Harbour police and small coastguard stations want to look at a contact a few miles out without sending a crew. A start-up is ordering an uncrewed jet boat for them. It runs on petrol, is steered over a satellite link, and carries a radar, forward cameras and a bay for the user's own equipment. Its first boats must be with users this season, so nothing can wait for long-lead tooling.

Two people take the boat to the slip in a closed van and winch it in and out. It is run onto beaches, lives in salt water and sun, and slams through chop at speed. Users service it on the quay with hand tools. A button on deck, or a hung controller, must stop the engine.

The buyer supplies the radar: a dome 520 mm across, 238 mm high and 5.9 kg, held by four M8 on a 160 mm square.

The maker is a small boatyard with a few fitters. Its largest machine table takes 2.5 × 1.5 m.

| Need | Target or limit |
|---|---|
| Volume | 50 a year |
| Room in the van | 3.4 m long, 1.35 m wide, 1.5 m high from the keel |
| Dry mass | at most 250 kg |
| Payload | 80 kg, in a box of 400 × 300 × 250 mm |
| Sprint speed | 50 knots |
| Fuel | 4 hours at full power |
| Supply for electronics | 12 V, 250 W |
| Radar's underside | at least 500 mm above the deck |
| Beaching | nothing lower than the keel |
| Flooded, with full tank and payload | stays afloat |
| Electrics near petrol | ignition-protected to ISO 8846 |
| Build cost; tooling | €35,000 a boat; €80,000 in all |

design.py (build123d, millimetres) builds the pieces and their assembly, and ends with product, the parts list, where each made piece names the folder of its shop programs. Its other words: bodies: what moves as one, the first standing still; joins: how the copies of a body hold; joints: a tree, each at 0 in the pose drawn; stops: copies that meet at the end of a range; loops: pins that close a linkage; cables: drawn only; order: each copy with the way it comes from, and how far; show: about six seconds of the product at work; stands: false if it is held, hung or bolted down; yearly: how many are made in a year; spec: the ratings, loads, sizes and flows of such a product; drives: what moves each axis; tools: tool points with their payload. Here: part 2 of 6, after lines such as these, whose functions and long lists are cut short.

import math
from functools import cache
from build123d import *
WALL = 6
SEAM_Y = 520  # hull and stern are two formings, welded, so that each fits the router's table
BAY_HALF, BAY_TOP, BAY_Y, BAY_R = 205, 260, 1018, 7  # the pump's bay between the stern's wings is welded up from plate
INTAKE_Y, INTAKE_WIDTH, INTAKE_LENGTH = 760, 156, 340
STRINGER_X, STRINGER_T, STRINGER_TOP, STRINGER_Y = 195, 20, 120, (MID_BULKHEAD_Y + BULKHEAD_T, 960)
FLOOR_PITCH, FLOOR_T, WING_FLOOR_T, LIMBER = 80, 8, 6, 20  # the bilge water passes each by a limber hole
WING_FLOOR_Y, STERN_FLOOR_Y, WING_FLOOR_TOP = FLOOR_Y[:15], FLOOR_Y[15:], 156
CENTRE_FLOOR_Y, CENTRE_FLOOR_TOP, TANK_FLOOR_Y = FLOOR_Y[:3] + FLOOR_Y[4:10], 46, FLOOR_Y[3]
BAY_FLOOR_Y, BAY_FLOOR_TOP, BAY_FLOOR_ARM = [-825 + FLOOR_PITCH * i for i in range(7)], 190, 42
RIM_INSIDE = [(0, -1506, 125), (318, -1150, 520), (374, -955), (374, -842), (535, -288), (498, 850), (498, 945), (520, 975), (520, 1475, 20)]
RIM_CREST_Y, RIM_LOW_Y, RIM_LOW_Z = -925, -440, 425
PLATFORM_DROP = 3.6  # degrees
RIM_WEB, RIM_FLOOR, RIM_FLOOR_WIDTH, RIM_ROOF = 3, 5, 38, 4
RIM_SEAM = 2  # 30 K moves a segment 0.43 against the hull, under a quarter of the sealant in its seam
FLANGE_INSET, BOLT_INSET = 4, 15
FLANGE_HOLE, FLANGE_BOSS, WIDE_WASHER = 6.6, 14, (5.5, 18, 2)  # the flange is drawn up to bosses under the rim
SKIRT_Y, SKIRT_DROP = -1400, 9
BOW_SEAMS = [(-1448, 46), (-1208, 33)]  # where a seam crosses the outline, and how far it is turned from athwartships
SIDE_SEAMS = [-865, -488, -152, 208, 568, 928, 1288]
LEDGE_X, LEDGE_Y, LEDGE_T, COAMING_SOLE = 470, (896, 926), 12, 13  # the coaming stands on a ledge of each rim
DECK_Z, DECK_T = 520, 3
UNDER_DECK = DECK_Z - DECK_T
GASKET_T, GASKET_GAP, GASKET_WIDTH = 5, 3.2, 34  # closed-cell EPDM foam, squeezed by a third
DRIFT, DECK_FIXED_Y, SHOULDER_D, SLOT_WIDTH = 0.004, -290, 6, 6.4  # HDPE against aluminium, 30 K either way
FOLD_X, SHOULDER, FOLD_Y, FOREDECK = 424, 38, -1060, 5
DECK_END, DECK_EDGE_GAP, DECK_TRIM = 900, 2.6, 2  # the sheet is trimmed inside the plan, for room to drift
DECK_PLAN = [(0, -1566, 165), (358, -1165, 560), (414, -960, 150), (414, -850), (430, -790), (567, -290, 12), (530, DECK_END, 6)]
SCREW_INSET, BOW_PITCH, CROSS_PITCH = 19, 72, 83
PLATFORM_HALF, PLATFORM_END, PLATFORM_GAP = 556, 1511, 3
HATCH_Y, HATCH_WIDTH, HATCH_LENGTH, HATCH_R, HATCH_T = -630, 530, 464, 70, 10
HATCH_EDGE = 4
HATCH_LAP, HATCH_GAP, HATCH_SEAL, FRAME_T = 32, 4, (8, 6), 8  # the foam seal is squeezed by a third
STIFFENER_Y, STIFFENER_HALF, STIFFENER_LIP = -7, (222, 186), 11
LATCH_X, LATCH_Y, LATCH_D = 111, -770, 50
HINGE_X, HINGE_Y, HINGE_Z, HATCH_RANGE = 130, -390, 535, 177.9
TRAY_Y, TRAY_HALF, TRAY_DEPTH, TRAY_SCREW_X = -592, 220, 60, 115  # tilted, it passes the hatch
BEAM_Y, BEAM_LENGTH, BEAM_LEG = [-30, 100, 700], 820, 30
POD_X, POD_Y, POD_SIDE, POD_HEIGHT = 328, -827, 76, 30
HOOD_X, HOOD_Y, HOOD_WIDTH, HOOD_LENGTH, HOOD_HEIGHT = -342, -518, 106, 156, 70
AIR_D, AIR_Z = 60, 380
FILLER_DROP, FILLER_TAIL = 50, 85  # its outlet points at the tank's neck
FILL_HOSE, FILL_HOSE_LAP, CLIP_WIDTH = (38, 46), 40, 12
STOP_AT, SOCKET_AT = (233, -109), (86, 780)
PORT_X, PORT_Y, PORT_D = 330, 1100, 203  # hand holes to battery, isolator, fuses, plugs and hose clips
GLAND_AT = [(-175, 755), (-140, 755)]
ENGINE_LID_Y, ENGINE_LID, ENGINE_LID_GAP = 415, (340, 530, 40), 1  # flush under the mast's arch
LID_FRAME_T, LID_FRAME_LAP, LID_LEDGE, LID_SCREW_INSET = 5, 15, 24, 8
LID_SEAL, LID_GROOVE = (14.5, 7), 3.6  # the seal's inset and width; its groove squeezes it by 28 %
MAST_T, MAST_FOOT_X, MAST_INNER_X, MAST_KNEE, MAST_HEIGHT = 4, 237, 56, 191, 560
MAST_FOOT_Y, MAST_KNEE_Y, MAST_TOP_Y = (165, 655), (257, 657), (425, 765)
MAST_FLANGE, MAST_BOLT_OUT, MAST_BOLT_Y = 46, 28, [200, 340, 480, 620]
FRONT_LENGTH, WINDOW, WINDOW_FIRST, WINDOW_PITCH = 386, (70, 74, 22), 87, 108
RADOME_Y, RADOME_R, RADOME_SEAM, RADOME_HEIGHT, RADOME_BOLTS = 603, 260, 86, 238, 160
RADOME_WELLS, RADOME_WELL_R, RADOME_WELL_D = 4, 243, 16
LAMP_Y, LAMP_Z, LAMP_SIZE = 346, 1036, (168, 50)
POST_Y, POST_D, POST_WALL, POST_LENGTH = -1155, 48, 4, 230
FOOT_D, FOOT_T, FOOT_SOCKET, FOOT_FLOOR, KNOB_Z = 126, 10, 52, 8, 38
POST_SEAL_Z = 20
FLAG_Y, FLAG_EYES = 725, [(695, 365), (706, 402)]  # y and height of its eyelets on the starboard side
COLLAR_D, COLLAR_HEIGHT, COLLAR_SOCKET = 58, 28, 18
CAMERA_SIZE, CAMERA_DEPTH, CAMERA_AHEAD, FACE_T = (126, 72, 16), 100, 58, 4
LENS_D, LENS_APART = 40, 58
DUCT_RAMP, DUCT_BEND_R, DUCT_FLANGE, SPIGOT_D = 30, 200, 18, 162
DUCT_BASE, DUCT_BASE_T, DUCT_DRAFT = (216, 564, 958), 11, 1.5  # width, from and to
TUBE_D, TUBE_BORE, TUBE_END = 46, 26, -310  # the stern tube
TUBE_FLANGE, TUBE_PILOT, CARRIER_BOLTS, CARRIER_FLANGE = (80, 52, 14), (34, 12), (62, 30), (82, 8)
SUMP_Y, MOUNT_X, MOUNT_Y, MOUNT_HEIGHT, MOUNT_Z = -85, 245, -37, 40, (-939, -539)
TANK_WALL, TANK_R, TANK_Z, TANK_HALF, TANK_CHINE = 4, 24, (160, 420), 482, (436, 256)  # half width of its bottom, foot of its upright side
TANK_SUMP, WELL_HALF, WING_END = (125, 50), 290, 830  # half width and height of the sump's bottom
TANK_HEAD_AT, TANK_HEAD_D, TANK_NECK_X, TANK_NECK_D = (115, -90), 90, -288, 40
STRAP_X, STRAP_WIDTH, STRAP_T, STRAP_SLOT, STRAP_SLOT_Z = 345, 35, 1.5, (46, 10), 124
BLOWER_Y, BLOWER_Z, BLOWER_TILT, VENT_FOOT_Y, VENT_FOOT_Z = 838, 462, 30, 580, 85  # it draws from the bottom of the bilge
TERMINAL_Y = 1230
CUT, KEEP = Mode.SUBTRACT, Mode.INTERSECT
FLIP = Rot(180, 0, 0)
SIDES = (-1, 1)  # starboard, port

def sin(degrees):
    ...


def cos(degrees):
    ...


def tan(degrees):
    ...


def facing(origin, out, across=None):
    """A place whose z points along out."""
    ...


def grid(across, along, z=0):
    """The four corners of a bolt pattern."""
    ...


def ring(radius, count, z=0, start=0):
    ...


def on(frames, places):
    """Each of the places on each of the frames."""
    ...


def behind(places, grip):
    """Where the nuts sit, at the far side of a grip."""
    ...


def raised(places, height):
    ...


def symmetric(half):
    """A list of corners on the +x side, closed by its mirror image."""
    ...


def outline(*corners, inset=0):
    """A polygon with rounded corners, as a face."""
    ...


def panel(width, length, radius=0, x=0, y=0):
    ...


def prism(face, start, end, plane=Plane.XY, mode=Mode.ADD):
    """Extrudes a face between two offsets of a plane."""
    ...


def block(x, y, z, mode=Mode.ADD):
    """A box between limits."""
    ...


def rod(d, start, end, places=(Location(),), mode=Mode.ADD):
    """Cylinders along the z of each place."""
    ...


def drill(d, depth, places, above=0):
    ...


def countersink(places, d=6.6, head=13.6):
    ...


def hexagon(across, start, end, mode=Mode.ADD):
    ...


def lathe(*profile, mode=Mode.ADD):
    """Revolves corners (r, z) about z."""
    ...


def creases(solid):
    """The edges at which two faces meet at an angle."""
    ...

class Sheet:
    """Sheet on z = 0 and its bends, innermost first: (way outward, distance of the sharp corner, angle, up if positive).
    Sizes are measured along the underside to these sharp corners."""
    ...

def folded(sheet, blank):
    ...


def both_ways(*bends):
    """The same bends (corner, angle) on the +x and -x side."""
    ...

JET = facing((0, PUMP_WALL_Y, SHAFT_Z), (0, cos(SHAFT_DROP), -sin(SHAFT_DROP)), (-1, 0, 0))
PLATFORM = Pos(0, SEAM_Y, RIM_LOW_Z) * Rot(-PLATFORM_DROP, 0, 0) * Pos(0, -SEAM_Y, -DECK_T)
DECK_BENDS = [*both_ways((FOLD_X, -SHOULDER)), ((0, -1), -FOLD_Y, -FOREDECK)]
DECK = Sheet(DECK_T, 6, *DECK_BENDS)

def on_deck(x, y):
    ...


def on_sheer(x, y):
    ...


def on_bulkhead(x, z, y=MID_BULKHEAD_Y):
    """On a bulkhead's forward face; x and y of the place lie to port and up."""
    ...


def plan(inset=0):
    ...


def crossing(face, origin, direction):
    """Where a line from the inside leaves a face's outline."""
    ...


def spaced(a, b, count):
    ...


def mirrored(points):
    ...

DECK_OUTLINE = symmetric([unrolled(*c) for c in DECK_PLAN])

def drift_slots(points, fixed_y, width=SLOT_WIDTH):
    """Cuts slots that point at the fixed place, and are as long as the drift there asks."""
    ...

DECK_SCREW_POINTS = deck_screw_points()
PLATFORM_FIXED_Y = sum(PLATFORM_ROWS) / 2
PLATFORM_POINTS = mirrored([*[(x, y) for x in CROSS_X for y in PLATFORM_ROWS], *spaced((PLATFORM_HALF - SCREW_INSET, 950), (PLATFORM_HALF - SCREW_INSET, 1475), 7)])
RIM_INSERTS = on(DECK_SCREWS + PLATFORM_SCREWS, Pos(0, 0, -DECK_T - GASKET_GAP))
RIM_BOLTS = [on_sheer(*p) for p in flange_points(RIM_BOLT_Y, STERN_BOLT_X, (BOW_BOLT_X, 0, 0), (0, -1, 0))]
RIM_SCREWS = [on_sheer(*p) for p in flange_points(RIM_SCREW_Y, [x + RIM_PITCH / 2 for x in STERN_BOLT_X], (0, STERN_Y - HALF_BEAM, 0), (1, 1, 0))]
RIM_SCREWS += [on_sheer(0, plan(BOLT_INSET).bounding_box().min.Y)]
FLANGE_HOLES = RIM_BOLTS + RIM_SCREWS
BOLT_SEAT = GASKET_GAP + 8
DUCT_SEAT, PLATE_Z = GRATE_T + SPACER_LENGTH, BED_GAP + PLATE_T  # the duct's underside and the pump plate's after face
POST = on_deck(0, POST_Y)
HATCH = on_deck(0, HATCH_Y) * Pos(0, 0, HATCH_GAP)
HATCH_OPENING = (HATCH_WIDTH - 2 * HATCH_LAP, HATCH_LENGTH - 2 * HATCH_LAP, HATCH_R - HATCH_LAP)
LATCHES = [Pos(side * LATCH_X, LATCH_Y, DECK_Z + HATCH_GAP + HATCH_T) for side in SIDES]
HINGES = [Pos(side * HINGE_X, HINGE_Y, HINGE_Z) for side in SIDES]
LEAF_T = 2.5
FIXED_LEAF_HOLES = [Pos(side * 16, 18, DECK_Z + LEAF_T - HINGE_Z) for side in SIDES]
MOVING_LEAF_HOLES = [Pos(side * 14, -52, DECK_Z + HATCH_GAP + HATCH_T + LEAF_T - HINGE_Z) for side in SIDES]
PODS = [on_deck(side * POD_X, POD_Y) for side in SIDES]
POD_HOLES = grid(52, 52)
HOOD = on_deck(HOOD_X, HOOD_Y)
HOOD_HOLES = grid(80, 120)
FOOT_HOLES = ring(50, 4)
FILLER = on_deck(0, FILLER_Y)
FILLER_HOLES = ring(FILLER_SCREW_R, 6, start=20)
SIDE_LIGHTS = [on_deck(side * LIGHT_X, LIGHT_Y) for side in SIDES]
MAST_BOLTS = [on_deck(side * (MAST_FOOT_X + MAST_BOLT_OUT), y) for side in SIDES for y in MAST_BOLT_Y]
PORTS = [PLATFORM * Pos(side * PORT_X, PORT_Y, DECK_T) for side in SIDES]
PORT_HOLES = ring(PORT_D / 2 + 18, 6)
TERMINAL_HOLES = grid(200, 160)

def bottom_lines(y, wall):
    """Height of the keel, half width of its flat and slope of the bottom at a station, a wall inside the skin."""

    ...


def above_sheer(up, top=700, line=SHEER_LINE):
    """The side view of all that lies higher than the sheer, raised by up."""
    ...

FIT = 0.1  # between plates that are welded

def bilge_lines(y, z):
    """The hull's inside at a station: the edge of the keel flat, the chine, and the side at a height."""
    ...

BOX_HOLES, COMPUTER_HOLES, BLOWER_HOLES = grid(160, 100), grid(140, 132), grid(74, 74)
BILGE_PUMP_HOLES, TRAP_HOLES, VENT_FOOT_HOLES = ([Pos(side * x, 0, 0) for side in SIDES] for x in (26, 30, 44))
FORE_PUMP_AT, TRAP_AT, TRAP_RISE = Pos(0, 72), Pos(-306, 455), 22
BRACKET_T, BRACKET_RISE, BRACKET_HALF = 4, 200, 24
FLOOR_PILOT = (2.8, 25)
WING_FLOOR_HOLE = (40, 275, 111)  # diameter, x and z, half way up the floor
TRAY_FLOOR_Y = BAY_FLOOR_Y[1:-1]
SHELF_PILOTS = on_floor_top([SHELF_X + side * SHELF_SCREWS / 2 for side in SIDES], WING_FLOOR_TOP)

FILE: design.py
def wing_outline(y, foot, *inboard):
    """A floor under a wing, fitted to the side at a station; foot is its inner lower corner, which is cut off for a limber hole."""
    keel, pad, rise = bottom_lines(SEAM_Y, WALL + 0.1)
    _, chine, side = bilge_lines(y, WING_FLOOR_TOP)
    return outline((foot + LIMBER, keel + (foot + LIMBER - pad) * rise), chine, side, *inboard, (foot, keel + (foot - pad) * rise + LIMBER))


def make_wing_floor():
    inner = STRINGER_X + STRINGER_T + 0.1
    section = wing_outline(WING_FLOOR_Y[0] - WING_FLOOR_T / 2, inner, (inner + WING_FLOOR_TOP - STRINGER_TOP, WING_FLOOR_TOP), (inner, STRINGER_TOP))
    with BuildPart() as floor:
        prism(section, -WING_FLOOR_T, 0)
        prism(panel(*STRAP_SLOT, 4.5, STRAP_X, STRAP_SLOT_Z), -WING_FLOOR_T, 0, mode=CUT)
        drill(WING_FLOOR_HOLE[0], WING_FLOOR_T, [Pos(*WING_FLOOR_HOLE[1:])])
    return floor.part


def make_stern_floor():
    foot = BAY_HALF + WALL + FIT
    section = wing_outline(SEAM_Y, foot, (foot, WING_FLOOR_TOP))
    with BuildPart() as floor:
        prism(section, -FLOOR_T, 0)
        drill(*FLOOR_PILOT, SHELF_PILOTS)
    return floor.part


def floor_between_stringers(*top):
    keel, pad, rise = bottom_lines(SEAM_Y, WALL + 0.1)
    end = STRINGER_X - 0.1
    with BuildPart() as floor:
        prism(outline(*symmetric([(pad, keel, 76), (end, keel + (end - pad) * rise), (end, STRINGER_TOP), *top])), -FLOOR_T, 0)
        drill(LIMBER, FLOOR_T, [Pos(side * 100, keel) for side in SIDES])
    return floor.part


def make_centre_floor():
    """Low in the middle, under the tank's sump and the engine's cradle."""
    return floor_between_stringers((STRINGER_X - 15, STRINGER_TOP), (TANK_SUMP[0] + 12, CENTRE_FLOOR_TOP, 20))


def make_tank_floor():
    """It stops the tank's sump from going aft."""
    return floor_between_stringers()


RAIL_LEGS, RAIL_T, RAIL_LENGTH = (60, 50), 5, 62  # each lies between two floors
RAIL_Z = sum(MOUNT_Z) / 2
RAIL_BOLTS = [Pos(RAIL_T, -28, side * 17) * Rot(0, 90, 0) for side in SIDES]
RAILS = [JET * Pos(side * (STRINGER_X + STRINGER_T), MOUNT_Y, z) * Rot(0, 90 - 90 * side, 0) for side in SIDES for z in MOUNT_Z]
BILGE_PUMPS = [facing((-STRINGER_X, 640, 96), (1, 0, 0), (0, 1, 0)), on_bulkhead(0, 0) * FORE_PUMP_AT * Pos(0, 0, BRACKET_T)]
VENT_FOOT = facing((STRINGER_X, VENT_FOOT_Y, VENT_FOOT_Z), (-1, 0, 0), (0, -1, 0))
STRINGER_LIMBERS = [(16, y, 54) for y in (-160, 720, 880)] + [(30, y, 80) for y in (-80, 0, 240, 320, 800)]


def stringer_section():
    keel, pad, rise = bottom_lines(SEAM_Y, WALL + 0.15)
    return [(0, keel + (STRINGER_X - pad) * rise), (STRINGER_T, keel + (STRINGER_X + STRINGER_T - pad) * rise), (STRINGER_T, STRINGER_TOP), (0, STRINGER_TOP)]


def stringer_holes(side):
    """Diameter, y and z of the cross holes."""
    rail = [(9, *tuple(p.position)[1:]) for p in on(RAILS[:2], RAIL_BOLTS)]
    unit = on(VENT_FOOT, VENT_FOOT_HOLES) if side > 0 else on(BILGE_PUMPS[0], BILGE_PUMP_HOLES)
    return rail + [(5.5, *tuple(p.position)[1:]) for p in unit] + STRINGER_LIMBERS


def make_stringer(side):
    with BuildPart() as stringer:
        prism(outline(*stringer_section()), -STRINGER_Y[0], -STRINGER_Y[1], Plane.XZ)
        for d, y, z in stringer_holes(side):
            drill(d, STRINGER_T, [facing((STRINGER_T, y, z), (1, 0, 0))])
        if side < 0:
            mirror(about=Plane.YZ, mode=Mode.REPLACE)
    return stringer.part


# ================================================================ Rim


def under_roof(down, start, end):
    """All that lies lower than the deck's underside less down, between two stations."""
    x, z = FOLD_X - down * tan(SHOULDER / 2), UNDER_DECK - down
    with BuildPart() as roof:
        prism(outline(*symmetric([(640, 100), (640, z - (640 - x) * tan(SHOULDER)), (x, z)])), -start, -end, Plane.XZ)
        prism(outline((-1650, z - (1650 + FOLD_Y) * tan(FOREDECK)), (FOLD_Y, z), (1650, z), (1650, 50), (-1650, 50)), -700, 700, Plane.YZ, KEEP)
    return roof.part


def under_rim_top(down):
    z = DECK_Z - 0.5
    line = [(-1650, z - (1650 + FOLD_Y) * tan(FOREDECK)), (FOLD_Y, z), (RIM_CREST_Y, z, 150), (RIM_LOW_Y, RIM_LOW_Z, 150), (SEAM_Y, RIM_LOW_Z), (1650, RIM_LOW_Z - (1650 - SEAM_Y) * tan(PLATFORM_DROP))]
    return outline(*[(y, z - down, *r) for y, z, *r in line], (1650, 50), (-1650, 50))


@cache
def rim_ring():
    """The whole rim as a solid, with the rebates for deck and platform."""
    seat, crown = under_roof(GASKET_GAP, -1650, DECK_END + 1), under_roof(-DECK_T + 0.5, RIM_CREST_Y + 20, DECK_END)
    with BuildPart() as rim:
        prism(plan(), 200, 600)
        prism(under_rim_top(0), -700, 700, Plane.YZ, KEEP)
        fillet([e for e in creases(rim.part) if (e @ 0.5).Z > 300 and plan().outer_wire().distance_to(((e @ 0.5).X, (e @ 0.5).Y, 0)) < 0.1], 5)
        add(crown & prism(plan(6), 300, 600, mode=Mode.PRIVATE))
        add(prism(outline(*symmetric(DECK_PLAN), inset=-DECK_EDGE_GAP), 300, 600, mode=Mode.PRIVATE) - seat, mode=CUT)
        prism(platform_outline(-PLATFORM_GAP), -GASKET_GAP, 20, Plane(PLATFORM), CUT)
        prism(outline(*symmetric(RIM_INSIDE)), 100, 700, mode=CUT)
        prism(above_sheer(GASKET_GAP), -700, 700, Plane.YZ, KEEP)
        with BuildPart() as skirt:
            prism(plan() - plan(FLANGE_INSET - 1), 400, 450)
            low = on_sheer(0, SKIRT_Y).position.Z + GASKET_GAP
            prism(outline((-1600, low - SKIRT_DROP - 5), (SKIRT_Y, low - SKIRT_DROP), (SKIRT_Y + 40, low + 3), (-1600, low + 3)), -300, 300, Plane.YZ, KEEP)
    return rim.part


@cache
def rim_hollow():
    """The rim is a channel that opens inboard. Its floor is as wide as the seal under it, and wider at the ledge."""
    roof = under_roof(GASKET_GAP + RIM_ROOF, -1650, DECK_END - RIM_WEB)
    with BuildPart() as hollow:
        prism(under_rim_top(DECK_T + GASKET_GAP + RIM_ROOF + 0.5), -700, 700, Plane.YZ)
        prism(outline(*symmetric(DECK_PLAN), inset=-DECK_EDGE_GAP - RIM_WEB), 100, 600, mode=CUT)
        add(roof)
        prism(plan(RIM_WEB), 200, 600, mode=KEEP)
        with BuildPart(mode=CUT):
            prism(panel(1400, 3400) - (plan(RIM_FLOOR_WIDTH) - panel(1400, 100, y=LEDGE_Y[0])), 100, 600)
            prism(above_sheer(GASKET_GAP + RIM_FLOOR), -750, 750, Plane.YZ, CUT)
    return hollow.part


def rim_zone(number):
    """The plan of a segment's share of the port side: 0 is the bow, 9 the quarter, 10 a stern segment."""
    seams = []
    for y, turn in BOW_SEAMS:
        point, out = crossing(plan(), (0, y, 0), (1, 0, 0)), Vector(cos(turn), -sin(turn))
        seams.append([tuple(point + out * run)[:2] for run in (-110, 90)])
    seams += [[(330, y), (700, y)] for y in SIDE_SEAMS]
    end = 4 * CROSS_PITCH
    if number == 0:
        return symmetric([*seams[0], (100, -1600)])
    if number == 9:
        return [(end, SIDE_SEAMS[-1]), seams[-1][1], (700, 1600), (end, 1600)]
    return [(0, 1400), (end, 1400), (end, 1600), (0, 1600)] if number == 10 else [*seams[number - 1], *seams[number][::-1]]


def within(places, zone):
    return [p for p in places if zone.is_inside((p.position.X, p.position.Y, 0))]


LEDGE_Z = -GASKET_GAP - COAMING_SOLE
LEDGE_SEATS = on(PLATFORM, [Pos(side * (LEDGE_X + 13), 915, LEDGE_Z) for side in SIDES])
COAMING_BOLTS = [facing((side * (2 * CROSS_PITCH + RIM_WEB), DECK_END - 22, z), (side, 0, 0)) for side in SIDES for z in (410, 485)]
BLOWER = facing((0, BLOWER_Y, BLOWER_Z), (0, -cos(BLOWER_TILT), -sin(BLOWER_TILT)), (1, 0, 0))
LOUVRE_SILL, LOUVRE_Y, LOUVRE_X, LOUVRE_SIZE, PLENUM_HALF = 416, (13, 29, 45, 61), 90, (76, 10, 4), 130  # y runs up a flap's seat
FLAP_Z, FLAP_LEAN, FLAP_SIZE, FLAP_T, FLAP_GAP, STRIP_WIDTH, STRIP_T = 408, 7, (90, 84), 1, 0.8, 12, 2
FLAP_SEATS = [facing((side * LOUVRE_X, DECK_END - 2, FLAP_Z), (0, cos(FLAP_LEAN), sin(FLAP_LEAN)), (-1, 0, 0)) for side in SIDES]
FLAP_HOLES = [Pos(side * 26, FLAP_SIZE[1] + 1 - STRIP_WIDTH / 2) for side in SIDES]


@cache
def make_rim(number, side=1):
    if side < 0:
        with BuildPart() as segment:
            add(mirror(make_rim(number), Plane.YZ, mode=Mode.PRIVATE))
        return segment.part
    whole, hollow, zone = rim_ring(), rim_hollow(), rim_zone(number)
    bolts, screws = (within(places, outline(*zone)) for places in (RIM_BOLTS, RIM_SCREWS))
    inserts = [p for p in within(RIM_INSERTS, outline(*zone)) if not outline(*symmetric(RIM_INSIDE)).is_inside((p.position.X, p.position.Y, 0))]
    with BuildPart() as segment:
        add(whole)
        prism(outline(*zone, inset=RIM_SEAM / 2), 200, 600, mode=KEEP)
        with BuildPart(mode=CUT):
            add(hollow)
            prism(outline(*zone, inset=RIM_SEAM / 2 + RIM_WEB), 200, 600, mode=KEEP)
            rod(18, -5, 160, bolts, CUT)  # wells for the bolts
            rod(14, -13, 5, inserts, CUT)  # bosses for the inserts
            rod(FLANGE_BOSS, 0, 13, screws, CUT)
        rod(FLANGE_BOSS, 0, GASKET_GAP + 1, bolts + screws)
        rod(6, 0, 10, screws, CUT)
        rod(5.5, -5, 20, bolts, CUT)
        rod(10.5, BOLT_SEAT, 160, bolts, CUT)
        drill(6, 10, inserts, 1)
        if within(LEDGE_SEATS, outline(*zone)):
            edge, floor = RIM_INSIDE[5][0], on_sheer(0, LEDGE_Y[0]).position.Z + GASKET_GAP + 1 - LEDGE_SEATS[1].position.Z
            bracket = outline((LEDGE_X, 0), (LEDGE_X, -LEDGE_T), (edge + 1, -45), (edge + 1, floor), (edge + 7, floor), (edge + 7, 0))
            prism(bracket, -LEDGE_Y[1], -LEDGE_Y[0], Plane(PLATFORM * Pos(0, 0, LEDGE_Z) * Plane.XZ.location))
            drill(6, 10, LEDGE_SEATS[1:])
    return segment.part


@cache
def make_coaming(side):
    """The step from the deck down to the platform, in three lengths that are bolted together.
    The middle one carries the blower, and lets its air out by louvres on both sides of it, each set behind a flap."""
    end = RIM_INSIDE[5][0] - RIM_SEAM
    x = (2 * CROSS_PITCH, end) if side else (-2 * CROSS_PITCH, 2 * CROSS_PITCH)
    inserts = within(RIM_INSERTS, panel(x[1] - x[0], 100, x=sum(x) / 2, y=DECK_END))
    front, ledge, sill = DECK_END - 2 * SCREW_INSET, Plane(PLATFORM), LOUVRE_SILL
    seat, lower = (under_roof(GASKET_GAP + down, 800, 1000) for down in (0, RIM_ROOF))
    with BuildPart() as coaming:
        block(x, (front, DECK_END + 2 * SCREW_INSET + 2), (300, 600))
        add(seat, mode=KEEP)
        add(prism(panel(1200, 100, y=DECK_END + 50), 300, 600, mode=Mode.PRIVATE) & prism(panel(1200, 400, y=DECK_END), -GASKET_GAP, 200, ledge, Mode.PRIVATE), mode=CUT)
        prism(panel(1200, 400, y=DECK_END), -200, LEDGE_Z, ledge, CUT)
        with BuildPart(mode=CUT):
            block((x[0] + RIM_WEB, x[1] - RIM_WEB), (front - 1, DECK_END - RIM_WEB), (300, 600))
            add(lower, mode=KEEP)
            rod(14, -13, 5, inserts, CUT)
            if not side:
                block((-PLENUM_HALF - RIM_WEB, PLENUM_HALF + RIM_WEB), (front - 1, DECK_END), (sill - RIM_WEB, 600), CUT)
                block((-PLENUM_HALF, PLENUM_HALF), (front + RIM_WEB, DECK_END - RIM_WEB), (sill, UNDER_DECK - 16))
        if side:
            drill(5.5, COAMING_SOLE, raised(LEDGE_SEATS[1:], COAMING_SOLE))
            drill(10, 7, raised(LEDGE_SEATS[1:], COAMING_SOLE), 1)
        else:
            with BuildPart():
                prism(panel(90, 90, 8), -60, 0, Plane(BLOWER))
                block((-60, 60), (700, front + 1), (sill - RIM_WEB, UNDER_DECK - 4), KEEP)
            with BuildPart(mode=CUT):
                rod(AIR_D - 5, -90, 0, [BLOWER])
                block((-60, 60), (700, front + 10), (sill, UNDER_DECK - 8), KEEP)
            drill(6, 10, on(BLOWER, BLOWER_HOLES))
            width, height = (size + 2 for size in FLAP_SIZE)
            with BuildPart():
                for place in FLAP_SEATS:
                    prism(panel(width + 2 * RIM_WEB, height + 2 * RIM_WEB, y=height / 2), -RIM_WEB, 20, Plane(place))
                rod(11, -11, 0, on(FLAP_SEATS, FLAP_HOLES))
                block(x, (front, DECK_END), (FLAP_Z - 10, UNDER_DECK), KEEP)
            for place in FLAP_SEATS:
                prism(panel(width, height, y=height / 2), 0, 20, Plane(place), CUT)
                for y in LOUVRE_Y:
                    prism(panel(*LOUVRE_SIZE, y=y), -RIM_WEB - 1, 0, Plane(place), CUT)
            drill(5, 9, on(FLAP_SEATS, FLAP_HOLES))
        drill(5.5, 2 * RIM_WEB + 1, COAMING_BOLTS, 1)
        drill(6, 10, inserts, 1)
        if side < 0:
            mirror(about=Plane.YZ, mode=Mode.REPLACE)
    return coaming.part


def make_louvre_flap():
    """Its weight lays it on its leaning seat. The blower lifts it, and a wave presses it shut."""
    with BuildPart() as flap:
        prism(panel(*FLAP_SIZE, 3, y=FLAP_SIZE[1] / 2 + 1), 0, FLAP_T)
        rod(4.5, 0, FLAP_T, FLAP_HOLES, CUT)
    return flap.part


def make_flap_strip():
    with BuildPart() as strip:
        prism(panel(FLAP_SIZE[0], STRIP_WIDTH, 3, y=FLAP_HOLES[0].position.Y), 0, STRIP_T)
        rod(4.5, 0, STRIP_T, FLAP_HOLES, CUT)
    return strip.part


def make_sealing_tape():
    """Foam tape between the hull's flange and the rim, punched for the rim's bosses."""
    with BuildPart() as tape:
        prism(plan(FLANGE_INSET + 1) - plan(FLANGE_INSET + 31), 200, 500)
        prism(above_sheer(0) - above_sheer(GASKET_T, 800), -700, 700, Plane.YZ, KEEP)
        drill(FLANGE_BOSS + 0.5, 5, FLANGE_HOLES, 8)
    return tape.part


# ================================================================ Deck


def spots(places):
    """Where places on the deck lie along its underside."""
    foredeck = (Pos(0, 0, UNDER_DECK) * DECK.at(0, POST_Y) * Pos(0, -POST_Y)).inverse()
    return [tuple((p if p.position.Y > FOLD_Y else foredeck * p).position)[:2] for p in places]


def engine_lid_outline(inset=0):
    width, length, radius = ENGINE_LID
    return panel(width - 2 * inset, length - 2 * inset, radius - inset)


def deck_blank():
    with BuildSketch() as blank:
        add(DECK.outline(*DECK_OUTLINE, inset=DECK_TRIM))
        add(panel(*HATCH_OPENING, y=HATCH_Y), mode=CUT)
        add(Pos(0, ENGINE_LID_Y) * engine_lid_outline(-ENGINE_LID_GAP), mode=CUT)
        drift_slots([DECK.flat(*p) for p in DECK_SCREW_POINTS], DECK_FIXED_Y)
        DECK.pierce(5.5, spots(on(POST, FOOT_HOLES) + on(FILLER, FILLER_HOLES) + on(HINGES, FIXED_LEAF_HOLES)))
        DECK.pierce(4.5, spots(on(PODS, POD_HOLES) + on(HOOD, HOOD_HOLES)))
        DECK.pierce(6.6, spots(MAST_BOLTS))
        DECK.pierce(16.5, [*spots([POST, *PODS, *SIDE_LIGHTS]), *GLAND_AT, STOP_AT, SOCKET_AT])
        DECK.pierce(AIR_D + 1, spots([HOOD]))
        DECK.pierce(71, spots([FILLER]))
    return blank.face()


@cache
def make_deck():
    return folded(DECK, deck_blank())


DECK_GASKET = Sheet(GASKET_T, DECK.radius - GASKET_T, *[(out, corner - GASKET_T * tan(-angle / 2), angle) for out, corner, angle in DECK_BENDS])


def deck_gasket_blank():
    def moved(x, y, *radius):
        return (x - math.copysign(2 * GASKET_T * tan(SHOULDER / 2), x) * (abs(x) > FOLD_X), y, *radius)

    edge = [moved(*c) for c in DECK_OUTLINE]
    with BuildSketch() as blank:
        add(DECK_GASKET.outline(*edge, inset=DECK_TRIM + 1))
        add(DECK_GASKET.outline(*[c if c[1] < -1000 else c[:2] for c in edge], inset=GASKET_WIDTH), mode=CUT)
        drift_slots([DECK_GASKET.flat(*moved(*p)) for p in DECK_SCREW_POINTS], DECK_FIXED_Y)
    return blank.face()


def make_deck_gasket():
    return folded(DECK_GASKET, deck_gasket_blank())


def platform_outline(inset=0):
    return outline(*symmetric([(PLATFORM_HALF - inset, DECK_END + 2 + max(inset, -1), 4), (PLATFORM_HALF - inset, PLATFORM_END - inset, max(30 - inset, 4))]))


def make_platform():
    with BuildPart() as platform:
        with BuildSketch():
            add(platform_outline())
            drift_slots(PLATFORM_POINTS, PLATFORM_FIXED_Y)
        extrude(amount=DECK_T)
        rod(5.5, 0, DECK_T, on(Pos(0, TERMINAL_Y), TERMINAL_HOLES), CUT)
        rod(22, 0, DECK_T, [Pos(0, TERMINAL_Y)], CUT)
        drill(PORT_D + 15, DECK_T, on(PLATFORM.inverse(), PORTS))
        drill(5.5, DECK_T, on(PLATFORM.inverse(), on(PORTS, PORT_HOLES)))
    return platform.part


def make_platform_gasket():
    with BuildPart() as gasket:
        with BuildSketch():
            add(platform_outline(1) - platform_outline(GASKET_WIDTH))
            drift_slots(PLATFORM_POINTS, PLATFORM_FIXED_Y)
        extrude(amount=GASKET_T)
    return gasket.part


LID_ROW = [size / 2 - LID_SCREW_INSET for size in ENGINE_LID[:2]]
ENGINE_LID_HOLES = [Pos(*p) for p in mirrored([*spaced((LID_ROW[0], -225), (LID_ROW[0], 225), 6), *[(x, end * LID_ROW[1]) for x in (42, 126) for end in SIDES]])]
ENGINE_LID_TOP = on_deck(0, ENGINE_LID_Y)
LID_FRAME = ENGINE_LID_TOP * Pos(0, 0, -DECK_T)


def make_engine_lid():
    """Over the oil cap, plugs, filter, coupling, shaft seal and after bilge pump. It slides out ahead from under the mast."""
    with BuildPart() as lid:
        prism(engine_lid_outline(), -DECK_T, 0)
        countersink(ENGINE_LID_HOLES, 4.5, 9.2)
        drill(4.5, DECK_T, ENGINE_LID_HOLES)
    return lid.part


def lid_seal_outline(grown=0):
    inset, width = LID_SEAL
    return engine_lid_outline(inset - grown) - engine_lid_outline(inset + width + grown)


def make_engine_lid_frame():
    """Glued under the deck. The lid is screwed down hard on it, outside the seal and into blind nuts."""
    with BuildPart() as frame:
        prism(engine_lid_outline(-ENGINE_LID_GAP - LID_FRAME_LAP) - engine_lid_outline(LID_LEDGE), -LID_FRAME_T, 0)
        prism(lid_seal_outline(0.5), -LID_GROOVE, 0, mode=CUT)
        drill(BLIND_NUTS[4][0], LID_FRAME_T, ENGINE_LID_HOLES)
    return frame.part


def make_engine_lid_gasket():
    with BuildPart() as gasket:
        prism(lid_seal_outline(), 0, GASKET_T)
    return gasket.part


def make_port_ring():
    r = PORT_D / 2
    with BuildPart() as port:
        lathe((r, -12), (r + 7, -12), (r + 7, 0), (r + 27, 0), (r + 27, 5, 2), (r, 5))
        rod(5.5, 0, 5, PORT_HOLES, CUT)
    return port.part


def make_port_lid():
    r = PORT_D / 2
    with BuildPart() as lid:
        lathe((0, -6), (r, -6), (r, 5), (r + 10, 5), (r + 10, 9, 2), (0, 9))
        rod(30, 3, 9, ring(45, 2), CUT)  # finger holds
    return lid.part


def make_deck_beam():
    with BuildPart() as beam:
        prism(outline((0, 0), (BEAM_LEG, 0), (BEAM_LEG, 3), (3, 3), (3, BEAM_LEG), (0, BEAM_LEG)), -BEAM_LENGTH / 2, BEAM_LENGTH / 2, Plane.YZ)
    return beam.part


STIFFENER = Sheet(2, 2.5, *both_ways((STIFFENER_HALF[0], -90)), ((0, -1), STIFFENER_HALF[1], -90), ((0, 1), STIFFENER_HALF[1], -90))
STIFFENER_POINTS = [*mirrored(spaced((202, -150), (202, 150), 4)), *mirrored([(70, 166)]), (0, -166)]
STIFFENER_PILOT, STIFFENER_PILOTS = (3, 8.3), behind([Pos(x, y + STIFFENER_Y) for x, y in STIFFENER_POINTS], 0)


def make_hatch():
    with BuildPart() as hatch:
        with BuildSketch():
            RectangleRounded(HATCH_WIDTH, HATCH_LENGTH, HATCH_R)
        extrude(amount=HATCH_T)
        fillet(hatch.edges().group_by(Axis.Z)[-1], HATCH_EDGE)
        drill(LATCH_D + 0.5, HATCH_T, on(HATCH.inverse(), LATCHES))
        drill(5.5, 15, on(HATCH.inverse(), on(HINGES, MOVING_LEAF_HOLES)))
        drill(*STIFFENER_PILOT, STIFFENER_PILOTS)
    return hatch.part

def stiffener_blank():
    """A lipped frame under the hatch, which carries the latches' pull out to the seal."""
    (x, y), bend, corner = STIFFENER_HALF, 5.5, 26
    with BuildSketch() as blank:
        half = [(x - corner, y + STIFFENER_LIP, 3), (x - corner, y - bend), (x - bend, y - corner), (x + STIFFENER_LIP, y - corner, 3)]
        add(STIFFENER.outline(*symmetric([*half, *[(u, -v, *r) for u, v, *r in half[::-1]]])))
        add(panel(2 * x - 80, 2 * y - 140, 30, y=30), mode=CUT)
        STIFFENER.pierce(LATCH_D + 0.5, mirrored([(LATCH_X, LATCH_Y - HATCH_Y - STIFFENER_Y)]))
        STIFFENER.pierce(4.5, STIFFENER_POINTS)
    return blank.face()


def make_hatch_stiffener():
    return folded(STIFFENER, stiffener_blank())


def make_hatch_gasket():
    width, height = HATCH_SEAL
    with BuildPart() as gasket:
        with BuildSketch():
            for grown, mode in ((1 + width, Mode.ADD), (1, CUT)):
                RectangleRounded(HATCH_OPENING[0] + 2 * grown, HATCH_OPENING[1] + 2 * grown, HATCH_OPENING[2] + grown, mode=mode)
        extrude(amount=height)
    return gasket.part


FRAME_HOLES = [Pos(p.position.X, p.position.Y - HATCH_Y) for p in on(HINGES, FIXED_LEAF_HOLES)]


def make_hatch_frame():
    with BuildPart() as frame:
        with BuildSketch():
            RectangleRounded(HATCH_OPENING[0] + 44, HATCH_OPENING[1] + 44, HATCH_OPENING[2] + 22)
            for side in SIDES:
                add(panel(64, 64, 12, side * HINGE_X, HINGE_Y - HATCH_Y))
            RectangleRounded(*HATCH_OPENING, mode=CUT)
        extrude(amount=FRAME_T)
        rod(5, 0, FRAME_T, FRAME_HOLES, CUT)  # M5
    return frame.part


TRAY = Sheet(1.5, 2.5, ((0, -1), TRAY_HALF, 90), ((0, 1), TRAY_HALF, 90), *both_ways((TRAY_HALF, 90)))
TRAY_PLACE = Pos(0, TRAY_Y, BAY_FLOOR_TOP)
TRAY_HOLES = mirrored([(TRAY_SCREW_X, y - TRAY_Y) for y in TRAY_FLOOR_Y])


def tray_blank():
    """It lies on five floors, is screwed down from above, and has slots for lashings in its walls."""
    corner, end = TRAY_HALF - 5.5, TRAY_HALF + TRAY_DEPTH
    with BuildSketch() as blank:
        add(TRAY.outline(*symmetric([(corner, -end, 3), (corner, -corner), (end, -corner, 3), (end, corner, 3), (corner, corner), (corner, end, 3)])))
        TRAY.pierce(4.5, TRAY_HOLES)
        with PolarLocations(TRAY.flat(end - 24, 0)[0], 4), GridLocations(0, 140, 1, 3):
            SlotOverall(44, 10, rotation=90, mode=CUT)
    return blank.face()


def make_payload_tray():
    return folded(TRAY, tray_blank())


def make_hinge(moving):
    along = [Rot(0, 90, 0)]
    with BuildPart() as leaf:
        if moving:
            z = MOVING_LEAF_HOLES[0].position.Z
            prism(panel(44, 56, 6, y=-35), z - LEAF_T, z)
            block((-10, 10), (-9, 0), (z - LEAF_T, z))
            rod(9, -10, 10, along)
            rod(5.1, -10, 10, along, CUT)
        else:
            z = FIXED_LEAF_HOLES[0].position.Z
            prism(panel(50, 31, 4, y=11), z - LEAF_T, z)
            for side in SIDES:
                block((side * 10.2, side * 21), (-4, 4), (z, 0))
                rod(9, side * 10.2, side * 21, along)
            rod(5, -11, 11, along)
        drill(5.5, LEAF_T, MOVING_LEAF_HOLES if moving else FIXED_LEAF_HOLES)
    return leaf.part


CAM_TOP = -(HATCH_T + HATCH_GAP + DECK_T + FRAME_T)  # the cam bears under the hatch frame


def make_latch_body():
    with BuildPart() as body:
        lathe((6.1, -5), (21, -5), (21, 2.5), (31, 2.5), (34, 0), (LATCH_D / 2, 0), (LATCH_D / 2, CAM_TOP + 1), (6.1, CAM_TOP + 1))
    return body.part


def make_latch_handle():
    with BuildPart() as handle:
        rod(41, -4.8, 1.5)
        rod(12, CAM_TOP, -4)
        hexagon(8, -4, 1.5, CUT)  # for a key
        block((-4, 4), (-4, 4), (CAM_TOP - 5, CAM_TOP))
        rod(6, CAM_TOP - 5, CAM_TOP + 8, mode=CUT)
    return handle.part


def make_latch_cam():
    with BuildPart() as cam:
        prism(panel(20, 82, 8, y=-30), CAM_TOP - 5, CAM_TOP - 2)
        extrude(cam.faces().sort_by(Axis.Z)[-1], 2, taper=65)  # ramp
        block((-4, 4), (-4, 4), (CAM_TOP - 5, CAM_TOP), CUT)
    return cam.part


def make_pod():
    with BuildPart() as pod:
        with BuildSketch():
            RectangleRounded(POD_SIDE, POD_SIDE, 18)
        extrude(amount=POD_HEIGHT, taper=3)
        chamfer(pod.edges().group_by(Axis.Z)[-1], 8)
        prism(panel(36, 36, 8), POD_HEIGHT - 1.5, POD_HEIGHT, mode=CUT)
        rod(56, 0, POD_HEIGHT - 5, mode=CUT)
        rod(5, 0, 9, POD_HOLES, CUT)
    return pod.part


def make_hood():
    with BuildPart() as hood:
        for wall, mode in ((0, Mode.ADD), (3, CUT)):
            with BuildSketch(Plane.XY):
                RectangleRounded(HOOD_WIDTH - 2 * wall, HOOD_LENGTH - 2 * wall, 16 - wall)
            extrude(amount=HOOD_HEIGHT - wall, taper=7, mode=mode)
            if not wall:
                fillet(hood.edges().group_by(Axis.Z)[-1], 4)
        rod(18, 0, 12, HOOD_HOLES)
        prism(panel(60, 52, 8, y=28), -HOOD_LENGTH / 2 + 16, -HOOD_LENGTH / 2 - 2, Plane.XZ, CUT)  # the inlet faces aft
        rod(5, 0, 9, HOOD_HOLES, CUT)
    return hood.part


def make_air_duct():
    """Its pipe rises into the hood, so that water drains off round it. The air sweeps the payload bay, and then goes aft."""
    with BuildPart() as duct:
        prism(panel(96, 136, 8), -DECK_T - 4, -DECK_T)
        rod(AIR_D, AIR_Z - DECK_Z, 40)
        rod(AIR_D - 5, AIR_Z - DECK_Z, 40, mode=CUT)
        drill(4.5, 10, HOOD_HOLES)
    return duct.part


NECK_RISE, NECK_TAIL = 32, 70
FILL_RUN = Vector(TANK_NECK_X, 0, TANK_Z[1] + NECK_RISE - DECK_Z + FILLER_DROP)  # from the filler to the tank's neck
FILLER_OUTLET = facing((0, 0, -FILLER_DROP), FILL_RUN, (0, 1, 0))
FILL_HOSE_ENDS = (FILLER_TAIL - FILL_HOSE_LAP, FILL_RUN.length - NECK_TAIL + FILL_HOSE_LAP)
FILL_CLIPS = [Pos(0, 0, end + inward * z) for end, inward in zip(FILL_HOSE_ENDS, (1, -1)) for z in (12, 28)]
BOND_STUD = facing((0, 40, -FILLER_DROP), (0, 1, 0))


def make_filler():
    with BuildPart() as filler:
        lathe((0, 8), (32, 8), (32, 2), (34, 2), (35, 0), (35, -3), (70, -3), (70, -11), (32, -11), (32, -FILLER_DROP - 23, 8), (0, -FILLER_DROP - 23))
        rod(FILL_HOSE[0], 0, FILLER_TAIL, [FILLER_OUTLET])
        rod(12, -11, 0, [BOND_STUD])
        rod(56, -FILLER_DROP - 16, 8, mode=CUT)
        rod(31, 0, FILLER_TAIL, [FILLER_OUTLET], CUT)
        drill(5, 11, FILLER_HOLES)
        drill(5, 10, [BOND_STUD])
    return filler.part


def make_fill_hose():
    """Straight; it is stretched over both tails, and clipped twice on each while the deck is off."""
    with BuildPart() as hose:
        rod(FILL_HOSE[1], *FILL_HOSE_ENDS)
        rod(FILL_HOSE[0] - 0.4, *FILL_HOSE_ENDS, mode=CUT)
    return hose.part


def make_hose_clip():
    r = FILL_HOSE[1] / 2
    with BuildPart() as clip:
        rod(2 * r + 1.4, -CLIP_WIDTH / 2, CLIP_WIDTH / 2)
        rod(10, -12, 12, [Pos(r + 5, 0) * Rot(90, 0, 0)])  # worm
        rod(2 * r - 0.1, -CLIP_WIDTH, CLIP_WIDTH, mode=CUT)
    return clip.part


def make_filler_cap():
    with BuildPart() as cap:
        lathe((0, 9), (32, 9), (32, 2.5), (36, 2.5), (36, 0), (46, 0), (46, 12, 3), (40, 24, 3), (30, 24), (28, 16), (0, 16))
        rod(7, 4, 20, ring(47.5, 16), CUT)
        block((-29, 29), (-4, 4), (15, 23))
    return cap.part


def deck_fitting(*head):
    """A fitting on an M16 x 1.5 stem."""
    lathe((0, -16), (8, -16), (8, 0), *head)


def make_side_light():
    with BuildPart() as light:
        deck_fitting((19, 0), (19, 35, 8), (0, 35))
        rod(18, 15, 25, [facing((0, 0, 19), (0, -1, 0))], CUT)
    return light.part


def make_deck_stop():
    with BuildPart() as button:
        deck_fitting((16, 0), (16, 5), (13, 5), (13, 11, 3), (0, 11))
    return button.part


def make_service_socket():
    with BuildPart() as socket:
        deck_fitting((18, 0), (18, 14, 3), (0, 14))
    return socket.part


FLAG, FLAG_T = Pos(-MAST_INNER_X, FLAG_Y, DECK_Z), 1.5
FLAG_HOLES = [facing((FLAG_T, y - FLAG_Y, z), (1, 0, 0)) for y, z in FLAG_EYES]


def make_flag():
    """It hangs in folds from a hem on the mast's after edge: height, middle and width of each section."""
    folds = []
    for z, middle, width in ((405, 0, 14), (300, -12, 56), (205, -18, 100), (100, 46, 84), (12, 42, 40)):
        zigzag = [(middle + width * (i / 6 - 0.5), 6.5 + 16 * (i % 2 == 0) * width / 100) for i in range(7)]
        folds.append(Wire.make_polygon([(x, y, z) for x, y in zigzag] + [(x, y + FLAG_T, z) for x, y in zigzag[::-1]]))
    with BuildPart() as flag:
        add(Solid.make_loft(folds, ruled=True))
        prism(outline((-46, 353), (14, 353), (14, 414), (-28, 414)), 0, FLAG_T, Plane.YZ)
        drill(5.5, FLAG_T, FLAG_HOLES)
    return flag.part


# ================================================================ Mast

MAST_LEG = math.hypot(MAST_FOOT_X - MAST_INNER_X, MAST_KNEE)
MAST_SPLAY = math.degrees(math.atan2(MAST_KNEE, MAST_FOOT_X - MAST_INNER_X))
MAST_RUN = MAST_LEG + MAST_HEIGHT - MAST_KNEE
MAST_RAKE = math.degrees(math.atan2(MAST_TOP_Y[0] - MAST_KNEE_Y[0], MAST_HEIGHT - MAST_KNEE))
MAST_SIDES = {side: Sheet(MAST_T, 5, ((-side, 0), 0, MAST_SPLAY), ((-side, 0), MAST_LEG, 90 - MAST_SPLAY), ((-side, 0), MAST_RUN, 90)) for side in SIDES}
MAST_FRONT = Sheet(2, 2.5, *both_ways((MAST_INNER_X, 90)))
FRONT = facing((0, MAST_KNEE_Y[0] + 2, DECK_Z + MAST_KNEE + 2), (0, cos(MAST_RAKE), -sin(MAST_RAKE)), (-1, 0, 0))
FRONT_HOLES = mirrored([(MAST_INNER_X + 16, y) for y in (45, 185, 325)])
LAMP_HOLES = mirrored([(30, FRONT_LENGTH - 22)])
FRONT_SCREWS = [FRONT * MAST_FRONT.at(*p, -MAST_T) * FLIP for p in FRONT_HOLES]
RADOME = Pos(0, RADOME_Y, DECK_Z + MAST_HEIGHT)
RADOME_HOLES = grid(RADOME_BOLTS, RADOME_BOLTS)
LAMP = on_bulkhead(0, LAMP_Z, LAMP_Y)


def mast_side_blank(side):
    sheet = MAST_SIDES[side]
    upright = spaced(MAST_KNEE_Y, MAST_TOP_Y, 38)  # the edges run straight through each bend
    rows = [(-MAST_FLANGE, MAST_FOOT_Y, 6), (5, MAST_FOOT_Y, 0), (MAST_LEG - 5, MAST_KNEE_Y, 0), (MAST_LEG + 10, upright[1], 0), (MAST_RUN - 10, upright[-2], 0), (MAST_RUN + 10, MAST_TOP_Y, 0), (MAST_RUN + MAST_FLANGE - 4, MAST_TOP_Y, 6)]
    with BuildSketch() as blank:
        add(sheet.outline(*[(-side * u, y[0], r) for u, y, r in rows], *[(-side * u, y[1], r) for u, y, r in rows[::-1]]))
        sheet.pierce(6.6, [(side * MAST_BOLT_OUT, y) for y in MAST_BOLT_Y])
        sheet.pierce(5.5, [(-side * (MAST_LEG + p.position.Z - DECK_Z - MAST_KNEE), p.position.Y) for p in FRONT_SCREWS[:3]])
        if side < 0:
            sheet.pierce(5.5, [(MAST_LEG + z - MAST_KNEE, y) for y, z in FLAG_EYES])
        sheet.pierce(9, [(-side * (MAST_RUN + RADOME_BOLTS / 2 - MAST_INNER_X), RADOME_Y + s * RADOME_BOLTS / 2) for s in SIDES])
    return blank.face()


def make_mast_side(side):
    return folded(MAST_SIDES[side], mast_side_blank(side))


def mast_front_blank():
    with BuildSketch() as blank:
        add(MAST_FRONT.outline(*symmetric([(MAST_INNER_X + 28, 0, 3), (MAST_INNER_X + 28, FRONT_LENGTH, 3)])))
        with Locations([(0, WINDOW_FIRST + WINDOW_PITCH * i) for i in range(3)]):
            RectangleRounded(*WINDOW, mode=CUT)
        MAST_FRONT.pierce(4, mirrored([(26, WINDOW_FIRST + WINDOW_PITCH * (i - 0.5)) for i in range(3)]))  # cable ties
        MAST_FRONT.pierce(6.4, FRONT_HOLES)
        MAST_FRONT.pierce(5.5, LAMP_HOLES)
    return blank.face()


def make_mast_front():
    return folded(MAST_FRONT, mast_front_blank())


BACKING_HOLES = [Pos(0, y - sum(MAST_BOLT_Y) / 4) for y in MAST_BOLT_Y]


def make_mast_backing():
    with BuildPart() as backing:
        prism(panel(28, 460, 10), 0, FRAME_T)
        rod(6, 0, FRAME_T, BACKING_HOLES, CUT)  # M6
    return backing.part


def make_radome_base():
    with BuildPart() as base:
        lathe((0, 0), (176, 0, 20), (224, 43, 12), (252, 48, 12), (RADOME_R, RADOME_SEAM), (RADOME_R - 4, RADOME_SEAM), (246, 54), (220, 48), (172, 5), (70, 5), (70, 92), (15.2, 92), (15.2, 70), (0, 70))
        rod(26, 4, 24, RADOME_HOLES)
        rod(8, 0, 18, RADOME_HOLES, CUT)
        rod(24, -18, 1, [Pos(0, 120)])  # socket
        wells = ring(RADOME_WELL_R, RADOME_WELLS, start=45)  # for the screws of the cover
        rod(RADOME_WELL_D + 5, 52, 74, wells)
        rod(RADOME_WELL_D, 40, 68, wells, CUT)
        rod(9, 65, 69, wells)
    return base.part


def make_radome_cover():
    with BuildPart() as cover:
        for wall, mode in ((0, Mode.ADD), (4, CUT)):
            r, top = RADOME_R - wall, RADOME_HEIGHT - wall
            with BuildSketch(Plane.XZ):
                with BuildLine():
                    Polyline((0, top), (0, RADOME_SEAM), (r, RADOME_SEAM))
                    Spline((r, RADOME_SEAM), (r - 4, 150), (r - 22 + wall / 3, top - 38 + wall / 3), (r - 66 + wall, top - 13), (110, top - 3), (0, top), tangents=((0, 1), (-1, 0)))
                make_face()
            revolve(axis=Axis.Z, mode=mode)
    return cover.part


def make_radar_antenna():
    with BuildPart() as antenna:
        rod(30, 70.2, 100)
        rod(110, 94, 104)
        block((-225, 225), (-14, 14), (104, 185))
    return antenna.part


LAMP_WINDOW = (146, 32, 5)


def make_lamp():
    bracket = LAMP.inverse() * FRONT
    with BuildPart() as lamp:
        prism(panel(*LAMP_SIZE, 11), -36, 0)
        fillet(lamp.edges().group_by(Axis.Z)[-1], 3)
        prism(panel(*LAMP_WINDOW), -5, 0, mode=CUT)
        with Locations([(29 * i, 0, -9) for i in range(-2, 3)]):
            Cone(4, 13, 8, mode=CUT)
        prism(panel(84, 22, 3, y=LAMP_HOLES[0][1]), -34, 0, Plane(bracket))
        drill(5, 12, on(bracket, [Pos(*p) for p in LAMP_HOLES]))
    return lamp.part


def make_lamp_lens():
    with BuildPart() as lens:
        prism(panel(*LAMP_WINDOW), -5, -2)
    return lens.part


# ================================================================ Camera

KNOB = facing((0, 0, KNOB_Z), (1, 0, 0))
COLLAR = POST * Pos(0, 0, FOOT_FLOOR + POST_LENGTH - COLLAR_SOCKET)
COLLAR_HOLES = ring(14, 4, COLLAR_HEIGHT, 45)
COLLAR_SCREWS = [facing((0, 0, COLLAR_SOCKET / 2), (side, 0, 0)) * Pos(0, 0, COLLAR_D / 2) for side in SIDES]
CAMERA = COLLAR * facing((0, -CAMERA_AHEAD, COLLAR_HEIGHT + CAMERA_SIZE[1] / 2), (0, -1, 0), (1, 0, 0))
FACE_HOLES = grid(116, 45) + grid(101, 62)
FACE_GAP = 0.8
LENSES = [Pos(side * LENS_APART / 2, 0, 0) for side in SIDES]


def make_camera_foot():
    with BuildPart() as foot:
        lathe((6, -9), (8, -9), (8, 0), (FOOT_D / 2, 0), (FOOT_D / 2, FOOT_T + 1, 5), (30, FOOT_T + 1, 5), (30, FOOT_SOCKET, 1.5), (POST_D / 2 + 1, FOOT_SOCKET), (POST_D / 2 + 0.2, FOOT_SOCKET - 1), (POST_D / 2 + 0.2, FOOT_FLOOR), (6, FOOT_FLOOR))
        for turn in (45, 135, 225, 315):
            prism(outline((28, FOOT_T), (50, FOOT_T), (28, FOOT_SOCKET - 2)), -3, 3, Plane(Rot(0, 0, turn) * Plane.XZ.location))
        rod(POST_D + 4, POST_SEAL_Z - 1.7, POST_SEAL_Z + 1.7, mode=CUT)  # O-ring 47 x 2.5, squeezed by a fifth
        rod(14, 26, 33, [KNOB])
        rod(6, 20, 33, [KNOB], CUT)
        rod(6, 0, 9, FOOT_HOLES, CUT)
    return foot.part


def make_foot_backing():
    with BuildPart() as backing:
        rod(FOOT_D - 4, 0, DECK_T)
        rod(20, 0, DECK_T, mode=CUT)
        rod(5.5, 0, DECK_T, FOOT_HOLES, CUT)
    return backing.part


def make_knob():
    """An M5 thumb screw; its tip lies at the origin."""
    with BuildPart() as knob:
        lathe((0, 0), (2.5, 0), (2.5, 11), (6, 11), (6, 15), (10, 15), (10, 27, 2), (0, 27))
        rod(3, 15, 27, ring(10.5, 10), CUT)
    return knob.part


POST_SCREWS = on(Pos(0, 0, POST_LENGTH - COLLAR_SOCKET), on(COLLAR_SCREWS, Pos(0, 0, (POST_D - COLLAR_D) / 2)))


def make_camera_post():
    with BuildPart() as post:
        with BuildSketch():
            Circle(POST_D / 2)
            Circle(POST_D / 2 - POST_WALL, mode=CUT)
        extrude(amount=POST_LENGTH)
        drill(4, 6, POST_SCREWS)  # M4
    return post.part


COLLAR_OUTSIDE = [(COLLAR_D / 2 - 3, 0), (COLLAR_D / 2, 3), (COLLAR_D / 2, COLLAR_HEIGHT)]
COLLAR_INSIDE = [(POST_D / 2 + 0.6, 0), (POST_D / 2 + 0.1, 0.5), (POST_D / 2 + 0.1, COLLAR_SOCKET), (20, COLLAR_SOCKET), (20, COLLAR_HEIGHT - 5), (9, COLLAR_HEIGHT - 5), (9, COLLAR_HEIGHT)]


def make_camera_collar():
    with BuildPart() as collar:
        lathe(*COLLAR_OUTSIDE, *COLLAR_INSIDE[::-1])
        drill(4.5, 5, COLLAR_HOLES)
        drill(4.5, 7, COLLAR_SCREWS)
    return collar.part


def make_camera_housing():
    width, height, corner = CAMERA_SIZE
    seat = CAMERA.inverse() * COLLAR
    with BuildPart() as housing:
        prism(panel(*CAMERA_SIZE), -CAMERA_DEPTH, 0)
        fillet(housing.edges().group_by(Axis.Z)[0], 6)
        prism(panel(width - 20, height - 20, corner - 6), -12, 0, mode=CUT)
        prism(panel(width - 8, height - 8, corner - 4), 4 - CAMERA_DEPTH, -10, mode=CUT)
        rod(42, COLLAR_HEIGHT + 1, COLLAR_HEIGHT + 10, [seat])
        rod(17.6, COLLAR_HEIGHT - 7, COLLAR_HEIGHT + 1, [seat])  # bush for the leads
        rod(15, COLLAR_HEIGHT - 7, COLLAR_HEIGHT + 10, [seat], CUT)
        rod(5, 0, 8, on(seat, COLLAR_HOLES), CUT)
        drill(4, 7, FACE_HOLES)
    return housing.part


def make_camera_face():
    with BuildPart() as face:
        prism(panel(*CAMERA_SIZE), 0, FACE_T)
        rod(LENS_D + 0.2, 0, FACE_T, LENSES, CUT)
        rod(3.4, 0, FACE_T, FACE_HOLES, CUT)
    return face.part


def make_camera_gasket():
    width, height, corner = CAMERA_SIZE
    with BuildPart() as gasket:
        prism(panel(*CAMERA_SIZE) - panel(width - 20, height - 20, corner - 6), 0, 1)
        rod(3.4, 0, 1, FACE_HOLES, CUT)
    return gasket.part


def make_camera():
    with BuildPart() as camera:
        lathe((0, -14), (22, -14), (22, 0), (LENS_D / 2, 0), (LENS_D / 2, FACE_T + 1), (16, FACE_T + 1), (15, 2), (11, 2), (10, -2), (8, -2), (5, 0), (0, 1))
        block((-16, 16), (-16, 16), (-44, -14))
    return camera.part


# ================================================================ Waterjet

ON_KEEL = JET.inverse()
BEND_CENTRE = Pos(0, -DUCT_BEND_R, -WALL)
RAMP = BEND_CENTRE * Rot(-DUCT_RAMP, 0, 0) * Pos(0, DUCT_BEND_R, 0)
CARRIER_HOLES = behind(grid(*CARRIER_BOLTS, TUBE_END), 0)
UPWARD, DOWNWARD = Rot(-90, 0, 0), Rot(90, 0, 0)  # z along the jet frame's +y and -y


def waterway(d, start, length, mode=Mode.ADD):
    """From the pump through one bend down to the keel."""
    rod(d, -WALL, start, mode=mode)
    with BuildSketch(Plane.XY.offset(-WALL)) as section:
        Circle(d / 2)
    revolve(section.sketch, Axis(BEND_CENTRE.position, (-1, 0, 0)), DUCT_RAMP, mode=mode)
    rod(d, -length, 0, [RAMP], mode)


def intake_lip(depth, mode):
    """Blunts the after lip of the mouth."""
    with BuildSketch(Plane(ON_KEEL).offset(-depth)) as mouth, Locations((0, INTAKE_Y + 40)):
        Ellipse(62, 124)
    extrude(mouth.sketch, amount=depth + DUCT_SEAT + 3, mode=mode)


def cut_below(z, ridge):
    """Takes off what lies under a height above the keel; ridge is the draft toward the centre plane."""
    below = outline(*symmetric([(0, z - ridge), (DUCT_BASE[0], z + ridge), (DUCT_BASE[0], -300)]))
    prism(below, -300, -1100, Plane(ON_KEEL * Plane.XZ.location), CUT)
